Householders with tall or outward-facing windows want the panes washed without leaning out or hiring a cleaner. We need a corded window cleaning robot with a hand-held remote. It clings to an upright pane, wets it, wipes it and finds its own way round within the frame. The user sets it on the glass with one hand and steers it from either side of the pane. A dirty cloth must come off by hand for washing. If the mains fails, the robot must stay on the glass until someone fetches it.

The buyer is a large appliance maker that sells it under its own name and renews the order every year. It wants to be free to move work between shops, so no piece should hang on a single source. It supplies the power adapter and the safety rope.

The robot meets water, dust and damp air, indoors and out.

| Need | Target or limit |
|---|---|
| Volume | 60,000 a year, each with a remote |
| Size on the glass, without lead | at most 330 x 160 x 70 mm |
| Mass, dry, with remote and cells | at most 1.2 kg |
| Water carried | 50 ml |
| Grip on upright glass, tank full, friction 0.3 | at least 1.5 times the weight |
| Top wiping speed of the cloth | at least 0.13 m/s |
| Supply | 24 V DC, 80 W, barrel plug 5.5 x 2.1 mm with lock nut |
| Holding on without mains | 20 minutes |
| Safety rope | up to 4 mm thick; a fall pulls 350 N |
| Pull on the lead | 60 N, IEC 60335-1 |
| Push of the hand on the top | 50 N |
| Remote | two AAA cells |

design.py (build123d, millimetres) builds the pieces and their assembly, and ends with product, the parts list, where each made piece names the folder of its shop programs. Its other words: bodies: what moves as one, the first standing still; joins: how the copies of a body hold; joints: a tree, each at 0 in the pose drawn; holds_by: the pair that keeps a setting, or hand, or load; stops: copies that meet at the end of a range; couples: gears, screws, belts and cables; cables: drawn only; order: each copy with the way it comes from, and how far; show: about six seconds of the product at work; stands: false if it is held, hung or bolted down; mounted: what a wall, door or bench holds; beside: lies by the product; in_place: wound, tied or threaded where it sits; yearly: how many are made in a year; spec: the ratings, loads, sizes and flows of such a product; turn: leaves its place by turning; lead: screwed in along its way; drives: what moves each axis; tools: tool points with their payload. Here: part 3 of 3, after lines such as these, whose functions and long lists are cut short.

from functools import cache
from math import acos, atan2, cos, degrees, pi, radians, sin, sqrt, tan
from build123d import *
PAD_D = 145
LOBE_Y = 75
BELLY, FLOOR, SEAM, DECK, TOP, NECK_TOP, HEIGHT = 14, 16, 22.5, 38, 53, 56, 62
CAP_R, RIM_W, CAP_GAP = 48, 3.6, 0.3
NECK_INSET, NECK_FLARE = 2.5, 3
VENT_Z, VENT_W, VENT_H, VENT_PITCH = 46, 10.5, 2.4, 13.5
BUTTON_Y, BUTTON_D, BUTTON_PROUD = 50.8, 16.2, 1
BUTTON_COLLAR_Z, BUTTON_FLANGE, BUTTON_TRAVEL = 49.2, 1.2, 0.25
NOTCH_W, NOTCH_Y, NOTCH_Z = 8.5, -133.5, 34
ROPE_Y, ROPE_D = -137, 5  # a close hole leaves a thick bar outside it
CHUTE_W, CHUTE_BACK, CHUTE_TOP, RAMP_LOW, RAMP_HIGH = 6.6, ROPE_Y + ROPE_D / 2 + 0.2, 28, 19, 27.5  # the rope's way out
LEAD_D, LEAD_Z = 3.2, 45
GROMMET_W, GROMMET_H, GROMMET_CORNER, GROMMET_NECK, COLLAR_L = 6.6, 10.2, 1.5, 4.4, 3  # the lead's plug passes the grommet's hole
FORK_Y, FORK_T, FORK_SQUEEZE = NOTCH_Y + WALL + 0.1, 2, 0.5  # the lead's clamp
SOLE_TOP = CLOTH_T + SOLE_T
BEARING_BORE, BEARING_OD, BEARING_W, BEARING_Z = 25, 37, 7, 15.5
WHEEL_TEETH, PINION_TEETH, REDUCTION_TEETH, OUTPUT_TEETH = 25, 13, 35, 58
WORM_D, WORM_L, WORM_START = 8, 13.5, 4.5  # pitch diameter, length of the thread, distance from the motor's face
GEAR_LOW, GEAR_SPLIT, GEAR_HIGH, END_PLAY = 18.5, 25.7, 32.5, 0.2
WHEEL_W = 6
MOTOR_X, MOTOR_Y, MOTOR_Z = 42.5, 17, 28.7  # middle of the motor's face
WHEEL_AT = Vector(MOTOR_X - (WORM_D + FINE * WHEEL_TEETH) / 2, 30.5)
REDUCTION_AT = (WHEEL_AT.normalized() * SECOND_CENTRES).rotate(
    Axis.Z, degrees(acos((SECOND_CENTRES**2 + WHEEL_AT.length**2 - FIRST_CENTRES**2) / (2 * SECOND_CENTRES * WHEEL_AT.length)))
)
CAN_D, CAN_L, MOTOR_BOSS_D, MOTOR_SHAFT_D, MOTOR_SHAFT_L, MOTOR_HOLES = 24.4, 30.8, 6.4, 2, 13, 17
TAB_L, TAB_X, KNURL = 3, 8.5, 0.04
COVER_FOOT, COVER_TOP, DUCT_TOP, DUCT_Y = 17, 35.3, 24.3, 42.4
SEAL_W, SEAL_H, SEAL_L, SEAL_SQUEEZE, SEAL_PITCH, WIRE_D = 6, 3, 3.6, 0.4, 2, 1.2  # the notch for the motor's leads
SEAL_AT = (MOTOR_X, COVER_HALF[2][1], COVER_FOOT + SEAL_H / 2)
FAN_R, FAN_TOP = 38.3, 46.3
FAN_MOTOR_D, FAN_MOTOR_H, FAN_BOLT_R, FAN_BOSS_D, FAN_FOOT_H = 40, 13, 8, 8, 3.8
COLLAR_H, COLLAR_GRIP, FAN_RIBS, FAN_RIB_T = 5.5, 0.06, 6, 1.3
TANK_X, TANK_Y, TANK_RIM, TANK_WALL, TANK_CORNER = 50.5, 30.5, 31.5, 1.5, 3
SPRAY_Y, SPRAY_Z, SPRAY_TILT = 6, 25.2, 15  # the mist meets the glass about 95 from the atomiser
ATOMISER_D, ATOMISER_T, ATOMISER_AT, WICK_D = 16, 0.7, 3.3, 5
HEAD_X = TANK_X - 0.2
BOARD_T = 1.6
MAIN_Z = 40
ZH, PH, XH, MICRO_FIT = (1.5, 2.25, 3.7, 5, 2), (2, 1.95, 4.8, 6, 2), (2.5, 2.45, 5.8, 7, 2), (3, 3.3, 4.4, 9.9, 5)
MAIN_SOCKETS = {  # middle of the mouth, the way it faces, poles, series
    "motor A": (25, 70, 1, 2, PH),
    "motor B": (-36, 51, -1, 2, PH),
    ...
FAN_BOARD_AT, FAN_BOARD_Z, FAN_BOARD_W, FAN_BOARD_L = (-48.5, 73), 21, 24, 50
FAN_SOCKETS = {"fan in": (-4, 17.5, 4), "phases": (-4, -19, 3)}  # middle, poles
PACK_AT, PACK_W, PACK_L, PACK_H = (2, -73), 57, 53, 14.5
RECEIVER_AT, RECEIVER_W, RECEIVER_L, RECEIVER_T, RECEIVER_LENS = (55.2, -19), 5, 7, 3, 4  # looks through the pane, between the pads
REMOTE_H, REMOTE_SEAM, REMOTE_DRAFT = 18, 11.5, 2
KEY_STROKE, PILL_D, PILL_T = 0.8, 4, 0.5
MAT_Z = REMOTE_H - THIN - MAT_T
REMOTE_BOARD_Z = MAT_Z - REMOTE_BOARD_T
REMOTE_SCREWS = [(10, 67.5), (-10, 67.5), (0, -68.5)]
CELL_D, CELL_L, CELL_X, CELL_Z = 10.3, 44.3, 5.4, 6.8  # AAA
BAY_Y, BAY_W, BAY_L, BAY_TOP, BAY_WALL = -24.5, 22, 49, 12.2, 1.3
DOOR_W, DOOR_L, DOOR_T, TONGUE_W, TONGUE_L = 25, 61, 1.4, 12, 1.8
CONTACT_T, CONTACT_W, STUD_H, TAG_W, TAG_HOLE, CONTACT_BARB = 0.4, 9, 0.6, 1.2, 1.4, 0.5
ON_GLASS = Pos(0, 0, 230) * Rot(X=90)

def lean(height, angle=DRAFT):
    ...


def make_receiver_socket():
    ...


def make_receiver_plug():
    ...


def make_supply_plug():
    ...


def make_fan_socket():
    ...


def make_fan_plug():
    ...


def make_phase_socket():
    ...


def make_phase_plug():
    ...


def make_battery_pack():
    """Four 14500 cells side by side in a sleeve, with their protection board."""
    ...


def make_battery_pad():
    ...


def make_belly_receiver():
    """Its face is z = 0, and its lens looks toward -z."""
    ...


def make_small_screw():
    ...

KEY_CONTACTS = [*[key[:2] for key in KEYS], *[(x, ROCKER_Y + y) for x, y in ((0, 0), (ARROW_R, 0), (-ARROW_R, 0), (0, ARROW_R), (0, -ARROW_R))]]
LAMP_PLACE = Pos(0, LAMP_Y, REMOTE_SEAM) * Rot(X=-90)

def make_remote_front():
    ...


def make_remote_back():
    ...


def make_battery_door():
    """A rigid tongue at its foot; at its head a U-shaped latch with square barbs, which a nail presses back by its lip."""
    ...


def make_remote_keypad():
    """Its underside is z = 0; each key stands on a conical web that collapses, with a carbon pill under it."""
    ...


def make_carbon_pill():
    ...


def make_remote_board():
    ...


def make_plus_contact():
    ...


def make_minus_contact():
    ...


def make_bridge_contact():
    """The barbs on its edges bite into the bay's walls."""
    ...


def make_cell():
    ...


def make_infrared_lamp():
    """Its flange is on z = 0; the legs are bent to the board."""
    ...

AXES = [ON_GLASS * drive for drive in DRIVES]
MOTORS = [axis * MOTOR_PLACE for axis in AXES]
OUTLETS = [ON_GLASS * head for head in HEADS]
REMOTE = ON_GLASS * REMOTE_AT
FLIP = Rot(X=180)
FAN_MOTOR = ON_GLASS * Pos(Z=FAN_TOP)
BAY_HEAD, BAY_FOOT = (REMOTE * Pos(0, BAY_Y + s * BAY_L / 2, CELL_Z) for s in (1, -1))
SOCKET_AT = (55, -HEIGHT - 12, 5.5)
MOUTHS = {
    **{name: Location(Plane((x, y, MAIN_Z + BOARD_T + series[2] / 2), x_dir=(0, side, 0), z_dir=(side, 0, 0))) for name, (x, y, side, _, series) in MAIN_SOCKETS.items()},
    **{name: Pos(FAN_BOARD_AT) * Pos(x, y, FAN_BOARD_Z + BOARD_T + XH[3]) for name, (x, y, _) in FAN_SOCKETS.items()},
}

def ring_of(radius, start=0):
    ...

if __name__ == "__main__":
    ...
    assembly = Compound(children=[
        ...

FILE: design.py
        ON_GLASS * MOUTHS["supply"] * make_supply_plug(),  # Supply plug-1
        ON_GLASS * MOUTHS["receiver"] * make_receiver_socket(),  # Receiver socket-1
        ON_GLASS * MOUTHS["receiver"] * make_receiver_plug(),  # Receiver plug-1
        ON_GLASS * Pos(*RECEIVER_AT, FLOOR) * make_belly_receiver(),  # Belly receiver-1
        ON_GLASS * MOUTHS["fan"] * make_fan_socket(),  # Fan socket-1
        ON_GLASS * MOUTHS["fan in"] * make_fan_socket(),  # Fan board socket-1
        *[ON_GLASS * MOUTHS[name] * make_fan_plug() for name in ("fan", "fan in")],  # Fan plug
        ON_GLASS * MOUTHS["phases"] * make_phase_socket(),  # Phase socket-1
        ON_GLASS * MOUTHS["phases"] * make_phase_plug(),  # Phase plug-1
        ON_GLASS * Pos(*PACK_AT, COVER_TOP) * make_battery_pack(),  # Battery pack-1
        ON_GLASS * Pos(*PACK_AT, COVER_TOP + PACK_H) * make_battery_pad(),  # Battery pad-1
        REMOTE * make_remote_back(),  # Remote back-1
        REMOTE * make_remote_front(),  # Remote front-1
        REMOTE * Pos(Z=MAT_Z) * make_remote_keypad(),  # Remote keypad-1
        *[REMOTE * Pos(x, y, MAT_Z + KEY_STROKE) * make_carbon_pill() for x, y in KEY_CONTACTS],  # Carbon pill
        REMOTE * Pos(Z=REMOTE_BOARD_Z) * make_remote_board(),  # Remote board-1
        REMOTE * LAMP_PLACE * make_infrared_lamp(),  # Infrared lamp-1
        REMOTE * Pos(0, BAY_Y) * make_battery_door(),  # Battery door-1
        *[REMOTE * Pos(x, y, REMOTE_SEAM - 3) * FLIP * make_small_screw() for x, y in REMOTE_SCREWS],  # Remote screw
        BAY_HEAD * Pos(X=CELL_X) * Rot(X=90) * make_plus_contact(),  # Plus contact-1
        BAY_HEAD * Pos(X=-CELL_X) * Rot(X=90) * make_minus_contact(),  # Minus contact-1
        BAY_FOOT * Rot(Z=180) * Rot(X=90) * make_bridge_contact(),  # Bridge contact-1
        BAY_HEAD * Pos(CELL_X, -CONTACT_T - STUD_H - CELL_L) * Rot(X=-90) * make_cell(),  # Cell-1
        BAY_FOOT * Pos(-CELL_X, CONTACT_T + STUD_H + CELL_L) * Rot(X=90) * make_cell(),  # Cell-2
    ])


def spot(*point, frame=ON_GLASS):
    return [round(v, 3) for v in (frame * Pos(*point)).position]


def way(*direction, frame=ON_GLASS):
    return [round(v, 3) for v in (frame * Pos(*direction)).position - frame.position]


def wire(d, colour, *points):
    """A wire in the body, along straight runs with round bends."""
    points = [Vector(p) for p in points]
    runs = [b - a for a, b in zip(points, points[1:])]
    cuts = [0, *(3.3 * d * tan(radians(a.get_angle(b)) / 2) for a, b in zip(runs, runs[1:])), 0]
    through = []
    for start, run, before, after in zip(points, runs, cuts, cuts[1:]):
        share, heading = min(1, run.length / (before + after)) if before + after else 1, run.normalized()
        along = [before * share] + [run.length - after] * (run.length - before - after > 0.5)
        through += [["body", spot(start + heading * s), way(heading)] for s in along]
    return {"d": d, "finish": f"{colour} plastic", "through": through}


SOCKET_Z, LANE_Z = MAIN_Z + BOARD_T + 2.5, TANK_RIM + TANK_WALL + 1.4


def to_socket(name, pole, x):
    """The last two points of a wire that turns in at x to a pole of a main board socket."""
    edge, y, side, poles, (pitch, *_) = MAIN_SOCKETS[name]
    y, z = y + (pole - (poles - 1) / 2) * pitch, MOUTHS[name].position.Z
    return (x, y, z), (edge - 2 * side, y, z)


def over_tank(name, pole, x):
    """The lane under the left deck, and on up to the main board."""
    return (x, -TANK_Y + 2, LANE_Z), (x, TANK_Y + 3, LANE_Z), (x, DUCT_Y + 2, SOCKET_Z), *to_socket(name, pole, x)


def to_fan_board(name, pole):
    x, y, poles = FAN_SOCKETS[name]
    x, y = FAN_BOARD_AT[0] + x + (pole - (poles - 1) / 2) * XH[0], FAN_BOARD_AT[1] + y
    return (x, y, COVER_TOP + 3), (x, y, MOUTHS[name].position.Z - 2)


def from_motor(side, s):
    """From a terminal down to the notch in the cover's foot, and out."""
    tab, x, low = LOBE_Y + MOTOR_Y - CAN_L - TAB_L, MOTOR_X + s * SEAL_PITCH / 2, SEAL_AT[2]
    return [(side * a, side * b, z) for a, b, z in ((MOTOR_X + s * TAB_X, tab - 0.4, MOTOR_Z), (x, tab - 0.4, low), (x, DUCT_Y + 1, low))]


def from_atomiser(side, s):
    r, rise = (ATOMISER_D / 2 - 0.5) / sqrt(2), LANE_Z - SPRAY_Z
    x = side * (HEAD_X + ATOMISER_AT + ATOMISER_T + lean(r, SPRAY_TILT) + 0.5)
    return (x, SPRAY_Y + r + 0.6 * s, SPRAY_Z + r), (x, SPRAY_Y + rise + 0.6 * s, LANE_Z)


def from_receiver(k):
    """Up beside the tank, and over its lid."""
    x, y, lane = RECEIVER_AT[0] + 1.2 * (k - 1), RECEIVER_AT[1] - 1, 41.2 + 0.9 * k
    return (x, y, FLOOR + RECEIVER_T), (x, y, LANE_Z), (lane, y + 6 + k, LANE_Z), (lane, TANK_Y - 5, LANE_Z), (29.4 + 0.9 * k, DUCT_Y - 2, SOCKET_Z)


def lead_loop(s):
    """Slack enough to lay the shell beside the chassis."""
    near, far, turn = LEAD_IN + 8 - 0.65 * s, PACK_AT[1] - PACK_L / 2 - 5.5 + 0.65 * s, 34 + 0.65 * s
    return (0.65 * s, LEAD_IN, LEAD_Z), (0.65 * s, near, LEAD_Z), (turn, near, LEAD_Z), (turn, far, LEAD_Z), (-48 - 0.8 * s, far, LEAD_Z + 0.5)


PAIR = list(enumerate(zip((-1, 1), ("red", "black"))))
LEAD_IN = FORK_Y + FORK_T + COLLAR_L
PHASE_Z = FAN_TOP + COLLAR_H + 1
wires = [
    *[wire(WIRE_D, colour, *lead_loop(s), (-48 - 0.8 * s, -48, LEAD_Z + 0.5), *over_tank("supply", k, -48 - 0.8 * s)) for k, (s, colour) in enumerate(((-1, "black"), (1, "red")))],
    *[wire(WIRE_D, colour, (-16 + 1.4 * k, PACK_AT[1] + PACK_L / 2, SOCKET_Z), (-16 + 1.4 * k, -42.4 + 0.6 * k, SOCKET_Z), (-43.2 - 1.3 * k, -41, SOCKET_Z - 2), *over_tank("battery", k, -43.2 - 1.3 * k)) for k, colour in enumerate(("red", "white", "black"))],
    *[wire(WIRE_D, colour, *from_motor(-1, s), (-MOTOR_X + 1.2 - 0.65 * s, -DUCT_Y, LANE_Z), *over_tank("motor B", k, -MOTOR_X + 1.2 - 0.65 * s)) for k, (s, colour) in PAIR],
    *[wire(WIRE_D, colour, *from_motor(1, s), (MOTOR_X + 0.7 * s, DUCT_Y, SOCKET_Z + 2), (37 + 0.7 * s, 56, SOCKET_Z + 1), *to_socket("motor A", k, 35.5 + 0.7 * s)) for k, (s, colour) in PAIR],
    *[wire(0.8, colour, *from_atomiser(-1, s), (-50.2 - 0.45 * s, TANK_Y - 2, LANE_Z), *over_tank("spray left", k, -50.2 - 0.45 * s)[1:]) for k, (s, colour) in PAIR],
    *[wire(0.8, colour, *from_atomiser(1, s), (44 + 0.5 * s, TANK_Y - 2, LANE_Z), (33 + 0.5 * s, DUCT_Y, SOCKET_Z), *to_socket("spray right", k, 33 + 0.5 * s)) for k, (s, colour) in PAIR],
    *[wire(0.8, colour, *from_receiver(k), *to_socket("receiver", k, 29.4 + 0.9 * k)) for k, colour in enumerate(("yellow", "black", "red"))],
    *[wire(1.4, colour, *to_socket("fan", k, -42)[:0:-1], (to_fan_board("fan in", k)[0][0], *to_socket("fan", k, 0)[0][1:]), *to_fan_board("fan in", k)) for k, colour in enumerate(("red", "black", "white", "yellow"))],
    *[wire(1.4, colour, *[(1.1 * (k - 1) - r / sqrt(2), 1.1 * (k - 1) + r / sqrt(2), z) for r, z in ((FAN_MOTOR_D / 2, PHASE_Z), (28, PHASE_Z), (46, FAN_TOP + 1.5))], *to_fan_board("phases", k)) for k, colour in enumerate(("yellow", "blue", "green"))],
]


def named(piece, last, first=1):
    return [f"{piece}-{k}" for k in range(first, last + 1)]


def made(material, finish, **more):
    return {"material": material, "finish": finish, **more}


def bought(name, material, finish, grams, **more):
    return {"bought": name, "material": material, "finish": finish, "grams": grams, **more}


def tapped(d, pitch, depth, places):
    return [{"male": False, "d": d, "pitch": pitch, "from": [x, y, 0], "to": [x, y, depth]} for x, y in places]


def put(copies, side, travel=70):
    return {"put": [copies] if isinstance(copies, str) else copies, "from": side, "travel": travel}


def hinge(name, moves, frame, *at, on="body", axis=(0, 0, 1)):
    return {"name": name, "type": "hinge", "on": on, "moves": moves, "at": spot(*at, frame=frame), "axis": way(*axis, frame=frame)}


def pad(k):
    return [f"{piece}-{k}" for piece in ("Output gear", "Bearing inner ring", "Drive disc", "Cloth ring", "Cloth", "Cloth elastic")] + named("Disc screw", 3 * k, 3 * k - 2)


FRONT, GLASS = way(0, 0, 1), way(0, 0, -1)
SIDES = [(1, "A"), (2, "B")]
WHITE, BLACK = "#e6e4e4 plastic", "black plastic"
DRIVE_MOTOR = "brushed DC motor 370, 24 V, 8000 rpm, 0.01 N m rated, 0.055 N m and 2 A stalled, knurled shaft 2"

FAN_MOTOR_NAME = "brushless vacuum motor 40 x 13, inner rotor, 4 poles, 24 V, 60 W, 1300 KV, 0.15 ohm and 90 uH a phase, knurled shaft 3"
TACT_SWITCH = "tactile switch 6 x 6 x 5, surface mount, 5 N"
SCREW, SMALL_SCREW = {"bought": "TAPPING 2.9x9.5"}, {"bought": "TAPPING 2.2x6.5"}

MADE = {
    "Top shell": made("ABS", WHITE),
    "Cap rim": made("ABS", WHITE),
    "Cap": made("ABS", WHITE),
    "Receiver window": made("PC", "#050505 plastic"),
    "Indicator lens": made("PC", "#77777c plastic"),
    "Power button": made("ABS", "#050505 plastic"),
    "Lead clamp": made("ABS", BLACK),
    "Chassis": made("ABS", BLACK),
    "Gear cover": made("ABS", BLACK),
    "Cover gasket": made("foam", "dark grey foam"),
    "Lead seal": made("silicone", "black rubber"),
    "Motor plate": made("galvanised steel DX51D", "zinc steel"),
    "Worm": made("brass C360", "brass"),
    "Worm wheel": made("acetal (POM)", "white plastic"),
    "Reduction gear": made("PA6", "#d9cfae plastic"),
    "Output gear": made("acetal (POM)", "white plastic"),
    "Felt seal": made("felt", "grey felt"),
    "Drive disc": made("ABS", BLACK),
    "Cloth ring": made("ABS", BLACK),
    "Cloth": made("fabric", "#8a8482 fabric"),
    "Fan gasket": made("foam", "dark grey foam"),
    "Fan base": made("ABS", BLACK),
    "Fan housing": made("PBT-GF30", BLACK),
    "Impeller": made("PA6-GF30", "dark grey plastic"),
    "Impeller hub": made("brass C360", "brass"),
    "Impeller shroud": made("PA6-GF30", "dark grey plastic"),
    "Tank": made("ABS", "#2a4fc8 plastic"),
    "Tank lid": made("ABS", "#2a4fc8 plastic"),
    "Fill plug": made("silicone", "black rubber"),
    "Head seat": made("silicone", "white rubber"),
    "Head guard": made("ABS", WHITE),
    "Main board": made("FR4", "green"),
    "Fan board": made("FR4", "green"),
    "Pressure hose": made("silicone", "white rubber"),
    "Battery pad": made("foam", "dark grey foam"),
    "Remote front": made("ABS", "#e4dfd8 plastic"),
    "Remote back": made("ABS", "#e4dfd8 plastic"),
    "Battery door": made("ABS", "#e4dfd8 plastic"),
    "Remote keypad": made("silicone", "#2b2d30 rubber"),
    "Remote board": made("FR4", "green"),
}
BOUGHT = {
    "Drive motor": bought(DRIVE_MOTOR, "steel", "zinc steel", 54, threads=tapped(3, 0.5, -4, [(s * MOTOR_HOLES / 2, 0) for s in (1, -1)])),
    "Drive motor shaft": bought(DRIVE_MOTOR, "steel", "steel", 1),
    "Fan motor stator": bought(FAN_MOTOR_NAME, "steel", "zinc steel", 58, threads=tapped(2.5, 0.45, FAN_FOOT_H, [tuple(p.position)[:2] for p in ring_of(FAN_BOLT_R)])),
    "Fan motor rotor": bought(FAN_MOTOR_NAME, "steel", "steel", 14),
    "Bearing outer ring": {"bought": "BEARING 6805"},
    "Bearing inner ring": {"bought": "BEARING 6805"},
    "Worm bearing outer ring": {"bought": "BEARING 683"},
    "Worm bearing inner ring": {"bought": "BEARING 683"},
    "Worm clip": {"bought": "DIN6799 1.9"},
    "Cloth elastic": bought("knitted elastic tape 4 x 0.8, a loop of 290 stretched to 380", "fabric", "#8a8482 fabric", 0.9),
    "Belly receiver": bought("infrared receiver 38 kHz, 3.3 V 1 mA, with leads", "epoxy", "#050505 plastic", 0.4),
    "Carbon pill": bought("conductive carbon pill 4 x 0.5 for rubber keypads", "silicone", "black rubber", 0.01),
    "Gear pin": bought("hardened dowel pin 4 m6 x 20, steel, ISO 8734", "hardened steel", "ground steel", 2),
    "Atomiser": bought("ultrasonic mesh atomiser disc 16 mm, 110 kHz, 1.5 W, with leads", "stainless steel", "steel", 0.6),
    "Wick": bought("cotton wick cord 5 x 47", "cotton", "white fabric", 0.3),
    "Battery pack": bought("lithium-ion pack 4S 14500, 14.8 V, 500 mAh, with protection board and thermistor", "steel", "#1560d8 plastic", 80),
    "Switch body": bought(TACT_SWITCH, "pa6", BLACK, 0.25),
    "Switch plunger": bought(TACT_SWITCH, "pom", "grey plastic", 0.03),
    **{f"{name} {part}": bought(f"{series} {what}", "pa6", colour, grams) for name, series, colour, grams in (
        ("Load", "JST PH 2-pole 2 A", "white plastic", 0.2), ("Battery", "JST PH 3-pole 2 A", "white plastic", 0.3),
        ("Supply", "Micro-Fit 3.0 2-pole 5 A", BLACK, 0.7), ("Fan", "JST XH 4-pole 3 A", "white plastic", 0.5),
        ("Receiver", "JST ZH 3-pole 1 A", "white plastic", 0.15),
    ) for part, what in (("socket", "header, side entry"), ("plug", "housing with crimp contacts"))},
    "Fan board socket": bought("JST XH 4-pole 3 A header, top entry", "pa6", "white plastic", 0.5),
    "Phase socket": bought("JST XH 3-pole 3 A header, top entry", "pa6", "white plastic", 0.4),
    "Phase plug": bought("JST XH 3-pole 3 A housing with crimp contacts", "pa6", "white plastic", 0.4),
    "Lead grommet": bought("strain relief grommet 6.6 x 10.2 with a neck for the cord clamp, moulded on the 3.2 mm lead", "rubber", "black rubber", 0.6),
    "Lead socket": bought("in-line DC socket 5.5 x 2.1 with locking thread, 24 V 5 A, moulded on the lead", "PVC", BLACK, 6),
    "Infrared lamp": bought("infrared LED 3 mm, 940 nm, 1.3 V 100 mA", "epoxy", "clear", 0.1),
    "Plus contact": bought("AAA battery contact, stud, with solder tag", "spring steel", "nickel", 0.3),
    "Minus contact": bought("AAA battery contact, coil spring, with solder tag", "spring steel", "nickel", 0.4),
    "Bridge contact": bought("AAA battery contact, double, coil spring and stud, with barbed edges", "spring steel", "nickel", 0.8),
    "Cell": {"bought": "CELL AAA"},
    "Bearing screw": bought("washer-head thread-forming screw 2.9 x 6.5", "steel", "zinc steel", 0.7, threads=[{"male": True, "d": 2.9, "pitch": -1.3, "from": [0, 0, 0], "to": [0, 0, -6.5]}]),
    "Motor screw": {"bought": "ISO7045 M3x5"},  # this and the next have a locking patch on the thread
    "Fan motor screw": {"bought": "ISO7045 M2.5x5"},
    **{f"{place} screw": SCREW for place in ("Shell", "Cap", "Cover", "Disc", "Fan", "Tank")},
    **{f"{place} screw": SMALL_SCREW for place in ("Guard", "Lead clamp", "Fan base", "Main board", "Fan board", "Remote")},
}

MAIN_PLUGS = {  # socket and plug, in the order of MAIN_SOCKETS
    **dict(zip(named("Load socket", 4), named("Load plug", 4))),
    **{f"{name} socket-1": f"{name} plug-1" for name in ("Battery", "Supply", "Fan", "Receiver")},
}
PILLS = named("Carbon pill", len(KEY_CONTACTS))
FAN_PLUGS = {"Fan board socket-1": "Fan plug-2", "Phase socket-1": "Phase plug-1"}

product = {
    "name": "Twin-disc window cleaning robot",
    "yearly": 60000,
    "pieces": {**{name: {"folder": name.lower().replace(" ", "_"), **entry} for name, entry in MADE.items()}, **BOUGHT},
    "bodies": {
        "pad B": pad(2),
        "body": [
            *[f"{piece}-1" for piece in (
                "Chassis", "Top shell", "Cap rim", "Cap", "Receiver window", "Belly receiver", "Lead grommet", "Lead clamp", "Cover gasket", "Gear cover", "Fan gasket", "Fan base", "Fan housing",
                "Fan motor stator", "Tank", "Tank lid", "Fill plug", "Main board", "Switch body", "Pressure hose", "Fan board", "Battery pack", "Battery pad",
            )],
            *[copy for piece, count in {
                "Indicator lens": 3, "Drive motor": 2, "Motor plate": 2, "Gear pin": 4, "Bearing outer ring": 2, "Worm bearing outer ring": 2, "Felt seal": 2, "Lead seal": 2, "Head seat": 2, "Atomiser": 2, "Wick": 2,
                "Head guard": 2, "Shell screw": 6, "Cap screw": 3, "Cover screw": 8, "Motor screw": 4, "Bearing screw": 6, "Fan screw": 4, "Fan base screw": 3, "Fan motor screw": 3,
                "Tank screw": 2, "Guard screw": 4, "Main board screw": 4, "Fan board screw": 2, "Lead clamp screw": 2,
            }.items() for copy in named(piece, count)],
            *[copy for pair in {**MAIN_PLUGS, **FAN_PLUGS}.items() for copy in pair],
        ],
        "pad A": pad(1),
        **{f"reduction {side}": [f"Reduction gear-{k}"] for k, side in SIDES},
        **{f"worm wheel {side}": [f"Worm wheel-{k}"] for k, side in SIDES},
        **{f"worm {side}": [f"{piece}-{k}" for piece in ("Worm", "Drive motor shaft", "Worm bearing inner ring", "Worm clip")] for k, side in SIDES},
        "impeller": ["Fan motor rotor-1", "Impeller hub-1", "Impeller-1", "Impeller shroud-1"],
        "button": ["Power button-1", "Switch plunger-1"],  # the button only rests on the plunger, with its free play
    },
    "joins": [
        ["Receiver window-1", "Top shell-1", "glue"],
        *[[lens, "Top shell-1", "glue"] for lens in named("Indicator lens", 3)],
        ["Belly receiver-1", "Chassis-1", "glue"],
        *[[f"Bearing outer ring-{k}", "Chassis-1", "press"] for k, _ in SIDES],  # both rings sit on crush ribs and are clamped by screws
        *[[f"Output gear-{k}", f"Bearing inner ring-{k}", "press"] for k, _ in SIDES],
        *[[f"Worm-{k}", f"Drive motor shaft-{k}", "press"] for k, _ in SIDES],
        *[[f"Felt seal-{k}", "Chassis-1", "glue"] for k, _ in SIDES],
        *[[f"Cloth ring-{k}", f"Drive disc-{k}", "snap"] for k, _ in SIDES],
        *[[f"Cloth elastic-{k}", f"Cloth-{k}", "sew"] for k, _ in SIDES],
        *[[f"Wick-{k}", f"Head seat-{k}", "press"] for k, _ in SIDES],
        ["Fan motor stator-1", "Fan housing-1", "press"],  # between crush ribs; three screws draw it home
        ["Impeller-1", "Impeller hub-1", "overmould"],
        ["Impeller hub-1", "Fan motor rotor-1", "press"],
        ["Impeller shroud-1", "Impeller-1", "weld"],
        ["Tank lid-1", "Tank-1", "weld"],
        ["Fill plug-1", "Tank-1", "press"],
        *[[part, "Main board-1", "solder"] for part in ("Switch body-1", *MAIN_PLUGS)],
        *[[part, "Fan board-1", "solder"] for part in FAN_PLUGS],
        *[[male, female, "snap"] for female, male in {**MAIN_PLUGS, **FAN_PLUGS}.items()],
        ["Pressure hose-1", "Gear cover-1", "press"],
        ["Battery pad-1", "Battery pack-1", "glue"],
        ["Battery door-1", "Remote back-1", "snap"],
        ["Bridge contact-1", "Remote back-1", "press"],
        *[[pill, "Remote keypad-1", "glue"] for pill in PILLS],  # with silicone adhesive
        *[[part, "Remote board-1", "solder"] for part in ("Infrared lamp-1", "Plus contact-1", "Minus contact-1")],
    ],
    "joints": [
        hinge("disc B", "body", AXES[1], 0, 0, BEARING_Z + BEARING_W / 2, on="pad B", axis=(0, 0, -1)),
        hinge("disc A", "pad A", AXES[0], 0, 0, BEARING_Z + BEARING_W / 2),
        hinge("fan", "impeller", FAN_MOTOR, 0, 0, FAN_MOTOR_H / 2),
        *[hinge(f"reduction {side}", f"reduction {side}", AXES[k - 1], REDUCTION_AT.X, REDUCTION_AT.Y, GEAR_SPLIT) for k, side in SIDES],
        *[hinge(f"worm wheel {side}", f"worm wheel {side}", AXES[k - 1], WHEEL_AT.X, WHEEL_AT.Y, GEAR_SPLIT) for k, side in SIDES],
        *[hinge(f"worm {side}", f"worm {side}", MOTORS[k - 1], 0, 0, 0) for k, side in SIDES],
        {"name": "button", "type": "slide", "on": "body", "moves": "button", "at": spot(0, BUTTON_Y, TOP), "axis": GLASS, "range": [0, BUTTON_TRAVEL], "holds_by": ["Switch body-1", "Switch plunger-1"]},
    ],
    "stops": [
        {"joint": "button", "at": BUTTON_TRAVEL, "between": ["Switch plunger-1", "Switch body-1"]},
    ],
    "couples": [
        couple for k, side in SIDES for couple in (
            {"follows": f"reduction {side}", "drive": f"disc {side}", "ratio": -OUTPUT_TEETH / PINION_TEETH, "between": [f"Reduction gear-{k}", f"Output gear-{k}"]},
            {"follows": f"worm wheel {side}", "drive": f"reduction {side}", "ratio": -REDUCTION_TEETH / PINION_TEETH, "between": [f"Worm wheel-{k}", f"Reduction gear-{k}"]},
            {"follows": f"worm {side}", "drive": f"worm wheel {side}", "ratio": -WHEEL_TEETH, "between": [f"Worm-{k}", f"Worm wheel-{k}"]},
        )
    ],
    # Discs: 0.01 N m x 300 x 0.46 at 6600 rpm, with silicone PTFE grease on worm and teeth (friction 0.08); the bridges limit the current
    #   to 0.6 A, which the teeth bear. At 2800 Pa a damp pad (friction 0.5) takes 0.9 N m and its seal, of soft felt SAE F-10, 0.1.
    # Fan: 2.75 A at 24000 rpm (800 Hz) make about 3400 Pa, and the driver limits at 3.5 A; the controller holds 2800 Pa,
    #   and less when a disc motor's current rises. On the pack, 17000 rpm and 1750 Pa.
    "drives": [
        *[{"joint": f"disc {side}", "by": [f"Drive motor-{k}", f"Drive motor shaft-{k}"], "rated": 1.38, "peak": 2.1, "speed": 132} for k, side in SIDES],
        {"joint": "fan", "by": ["Fan motor stator-1", "Fan motor rotor-1"], "rated": 0.018, "peak": 0.023, "speed": 144000},
    ],
    "tools": [{"on": "Tank-1", "at": spot(0, 0, SPRAY_Z), "payload_kg": 0.05}],  # the water
    # Rails: 24 V 3.75 A from the adapter, by the lead, to the socket "supply" and a 5 A fuse; 14.8 V 2 A from the pack, by "battery",
    #   when the mains fails; both meet through diodes on the drive bus; 5 V 0.2 A and 3.3 V 0.1 A are made on the main board,
    #   and 16.8 V 0.24 A for the pack by a step-down charger that ends the charge and obeys the pack's thermistor.
    # Disc motors: one DRV8870 bridge and shunt each (0.6 A), by "motor A" and "motor B". The controller reads both shunts, to find the frame
    #   and a stall, and a gyroscope stands for encoders. There are no brakes: shorted by its bridge, a motor holds the body through its worm.
    # Fan: bus, speed and tacho by "fan" to the fan board (MCT8316A, 2.5 A), three phases on to the motor.
    # Atomisers: one switch and coil each (from the bus, 0.1 A), by "spray left" and "spray right". Gyroscope, pressure sensor, one infrared receiver
    #   and button are on the main board, the belly's receiver comes by "receiver"; the button stops discs and spray and leaves the fan running,
    #   a long press cuts the bus.
    "cables": [
        {"d": LEAD_D, "finish": "#2c2c2e rubber", "through": [
            ["body", spot(0, LEAD_IN, LEAD_Z), way(0, -1, 0)],
            ["body", spot(0, -LOBE_Y - PAD_D / 2, LEAD_Z), way(0, -1, 0)],
            ["pad B", [1, -LEAD_Z - 6, 45], [0.05, -0.3, -1]],
            ["pad B", [16, -HEIGHT - 6, 16], [0.7, -0.4, -0.6]],
            ["pad B", list(SOCKET_AT), [1, 0, 0]],
        ]},
        *wires,
    ],
    "order": [
        {"put": ["Chassis-1"]},
        *[put([f"Bearing outer ring-{k}", f"Bearing inner ring-{k}"], FRONT) for k, _ in SIDES],
        put(named("Bearing screw", 6), FRONT),
        put(named("Gear pin", 4), FRONT),
        put(named("Reduction gear", 2), FRONT),
        put(named("Output gear", 2), FRONT),
        *[step for k, side in SIDES for step in (
            {"group": f"motor {side}", "steps": [
                {"put": [f"Drive motor-{k}", f"Drive motor shaft-{k}"]},
                *[put(copies, way(0, 0, 1, frame=MOTORS[k - 1]), 25) for copies in (
                    f"Motor plate-{k}", named("Motor screw", 2 * k, 2 * k - 1), f"Worm-{k}", [f"Worm bearing outer ring-{k}", f"Worm bearing inner ring-{k}"],
                )],
                put(f"Worm clip-{k}", way(-1, 0, 0, frame=MOTORS[k - 1]), 10),
            ]},
            put(f"@motor {side}", FRONT),
            {  # the wheel winds into the worm along its helix
                "put": [f"Worm wheel-{k}"], "path": [way(0, 0, WHEEL_W / 2), way(0, 0, 60)],
                "lead": round(pi * WHEEL_TEETH * WORM_D), "at": spot(WHEEL_AT.X, WHEEL_AT.Y, GEAR_SPLIT, frame=AXES[k - 1]),
            },
        )],
        put("Belly receiver-1", FRONT),
        put("Cover gasket-1", FRONT),
        put(named("Lead seal", 2), FRONT),  # threaded on the motors' leads before their plugs are fitted
        put("Gear cover-1", FRONT),
        put(named("Cover screw", 8), FRONT),
        {"group": "tank", "steps": [
            {"put": ["Tank-1"]},
            *[step for k, side in SIDES for outward in [way(0, 0, 1, frame=OUTLETS[k - 1])] for step in (
                put(f"Head seat-{k}", outward, 20),
                {"put": [f"Wick-{k}"], "in_place": "threaded"},
                put(f"Atomiser-{k}", outward, 20),
                put(f"Head guard-{k}", outward, 20),
                put(named("Guard screw", 2 * k, 2 * k - 1), outward, 20),
            )],
            put("Tank lid-1", FRONT),
            put("Fill plug-1", way(-1, 0, 0), 20),
        ]},
        put("@tank", FRONT),
        put(named("Tank screw", 2), FRONT),
        put("Fan gasket-1", FRONT),
        put("Fan base-1", FRONT),
        put(named("Fan base screw", 3), FRONT),
        {"group": "impeller", "steps": [{"put": ["Impeller hub-1"]}, put("Impeller-1", FRONT), put("Impeller shroud-1", GLASS)]},
        {"group": "fan", "steps": [
            {"put": ["Fan housing-1"]},
            put(["Fan motor stator-1", "Fan motor rotor-1"], FRONT),
            put(named("Fan motor screw", 3), GLASS),
            put("@impeller", GLASS),
        ]},
        put("@fan", FRONT),
        put(named("Fan screw", 4), FRONT),
        {"group": "fan board", "steps": [{"put": ["Fan board-1"]}, put(list(FAN_PLUGS), FRONT)]},
        put("@fan board", FRONT),
        put(named("Fan board screw", 2), FRONT),
        put(list(FAN_PLUGS.values()), FRONT),
        put("Pressure hose-1", FRONT),
        {"group": "main board", "steps": [{"put": ["Main board-1"]}, put(["Switch body-1", "Switch plunger-1"], FRONT), put(list(MAIN_PLUGS), FRONT)]},
        put("@main board", FRONT),
        put(named("Main board screw", 4), FRONT),
        put("Battery pack-1", FRONT),
        put("Battery pad-1", FRONT),
        {"group": "shell", "steps": [
            {"put": ["Top shell-1"]},
            put(["Receiver window-1", *named("Indicator lens", 3)], FRONT),
            put("Lead grommet-1", way(0, -1, 0), 30),  # after the lead's plug, which passes the same hole
            put("Lead clamp-1", GLASS),
            put(named("Lead clamp screw", 2), GLASS),
            put("Cap rim-1", FRONT),
            put("Cap-1", FRONT),
            put(named("Cap screw", 3), GLASS),
            put("Power button-1", GLASS),
        ]},
        *[{"put": [copy], "path": [way(side * (series[3] + 1), 0, 0), way(0, 0, 40)]} for copy, (_, _, side, _, series) in zip(MAIN_PLUGS.values(), MAIN_SOCKETS.values())],
        put("@shell", FRONT),
        put(named("Shell screw", 6), GLASS),
        put(named("Felt seal", 2), GLASS),
        put(named("Drive disc", 2), GLASS),
        put(named("Disc screw", 6), GLASS),
        *[step for k, side in SIDES for step in (
            {"group": f"bonnet {side}", "steps": [{"put": [f"Cloth-{k}"]}, put(f"Cloth elastic-{k}", FRONT)]},
            {"group": f"pad {side}", "steps": [{"put": [f"Cloth ring-{k}"]}, put(f"@bonnet {side}", GLASS)]},
            put(f"@pad {side}", GLASS),
        )],
        put("Lead socket-1", [0, 0, 1], 20),
        {"group": "remote board", "steps": [{"put": ["Remote board-1"]}, put("Infrared lamp-1", GLASS)]},
        {"group": "keypad", "steps": [{"put": ["Remote keypad-1"]}, put(PILLS, GLASS)]},
        {"group": "remote", "steps": [
            {"put": ["Remote back-1"]},
            put(["Plus contact-1", "Minus contact-1", "Bridge contact-1"], GLASS),
            put("@remote board", FRONT),
            put("@keypad", FRONT),
            put("Remote front-1", FRONT),
            put(named("Remote screw", 3), GLASS),
            put(named("Cell", 2), GLASS),
            {"put": ["Battery door-1"], "turn": {"at": spot(0, BAY_Y - DOOR_L / 2, 0, frame=REMOTE), "axis": way(-1, 0, 0), "angle": 12}, "path": [way(0, 1.7, -0.4), way(0, 0, -30)]},
        ]},
        put("@remote", FRONT),
    ],
    "show": [
        {"move": {"button": BUTTON_TRAVEL}, "seconds": 0.3},
        {"move": {"button": 0, "fan": 1440}, "light": True, "seconds": 0.7, "steady": True},
        {"move": {"disc B": 35, "disc A": 180, "fan": 4320}, "seconds": 1.4},
        {"move": {"disc B": -35, "disc A": -120, "fan": 9000}, "seconds": 2.4},
        {"move": {"disc B": 0, "disc A": 0, "fan": 11880}, "seconds": 1.3},
    ],
    "stands": False,
    "mounted": ["Cloth-2", "Cloth ring-2"],  # suction holds both pads on the pane
    "beside": [
        *[f"{piece}-1" for piece in ("Remote back", "Remote front", "Remote keypad", "Remote board", "Infrared lamp", "Battery door", "Plus contact", "Minus contact", "Bridge contact")],
        *named("Remote screw", 3), *named("Cell", 2), *PILLS,
    ],
    "spec": {
        "grams": 1050,
        "volts": 24,
        "watts": 80,
        "run_hours": 0.33,  # the pack, holding on without the mains
        "loads": [
            {"on": "Top shell-1", "newtons": 350, "way": way(0, -1, 0), "at": spot(0, ROPE_Y - ROPE_D / 2, (CHUTE_TOP + NOTCH_Z) / 2)},  # the safety rope catches a fall
            {"on": "Lead clamp-1", "newtons": 60, "way": way(0, -1, 0), "at": spot(0, FORK_Y + FORK_T, LEAD_Z - GROMMET_NECK / 2 - 0.5)},  # cord test of IEC 60335-1
            {"on": "Cap-1", "newtons": 50, "way": GLASS, "at": spot(0, 0, HEIGHT)},  # a hand sets it on the pane
        ],
        "flows": [{"of": "air", "in": spot(0, side * LOBE_Y, SOLE_TOP + 1), "out": spot(side * (CAP_R - NECK_INSET - 1), 0, VENT_Z)} for side in (1, -1)],
    },
}
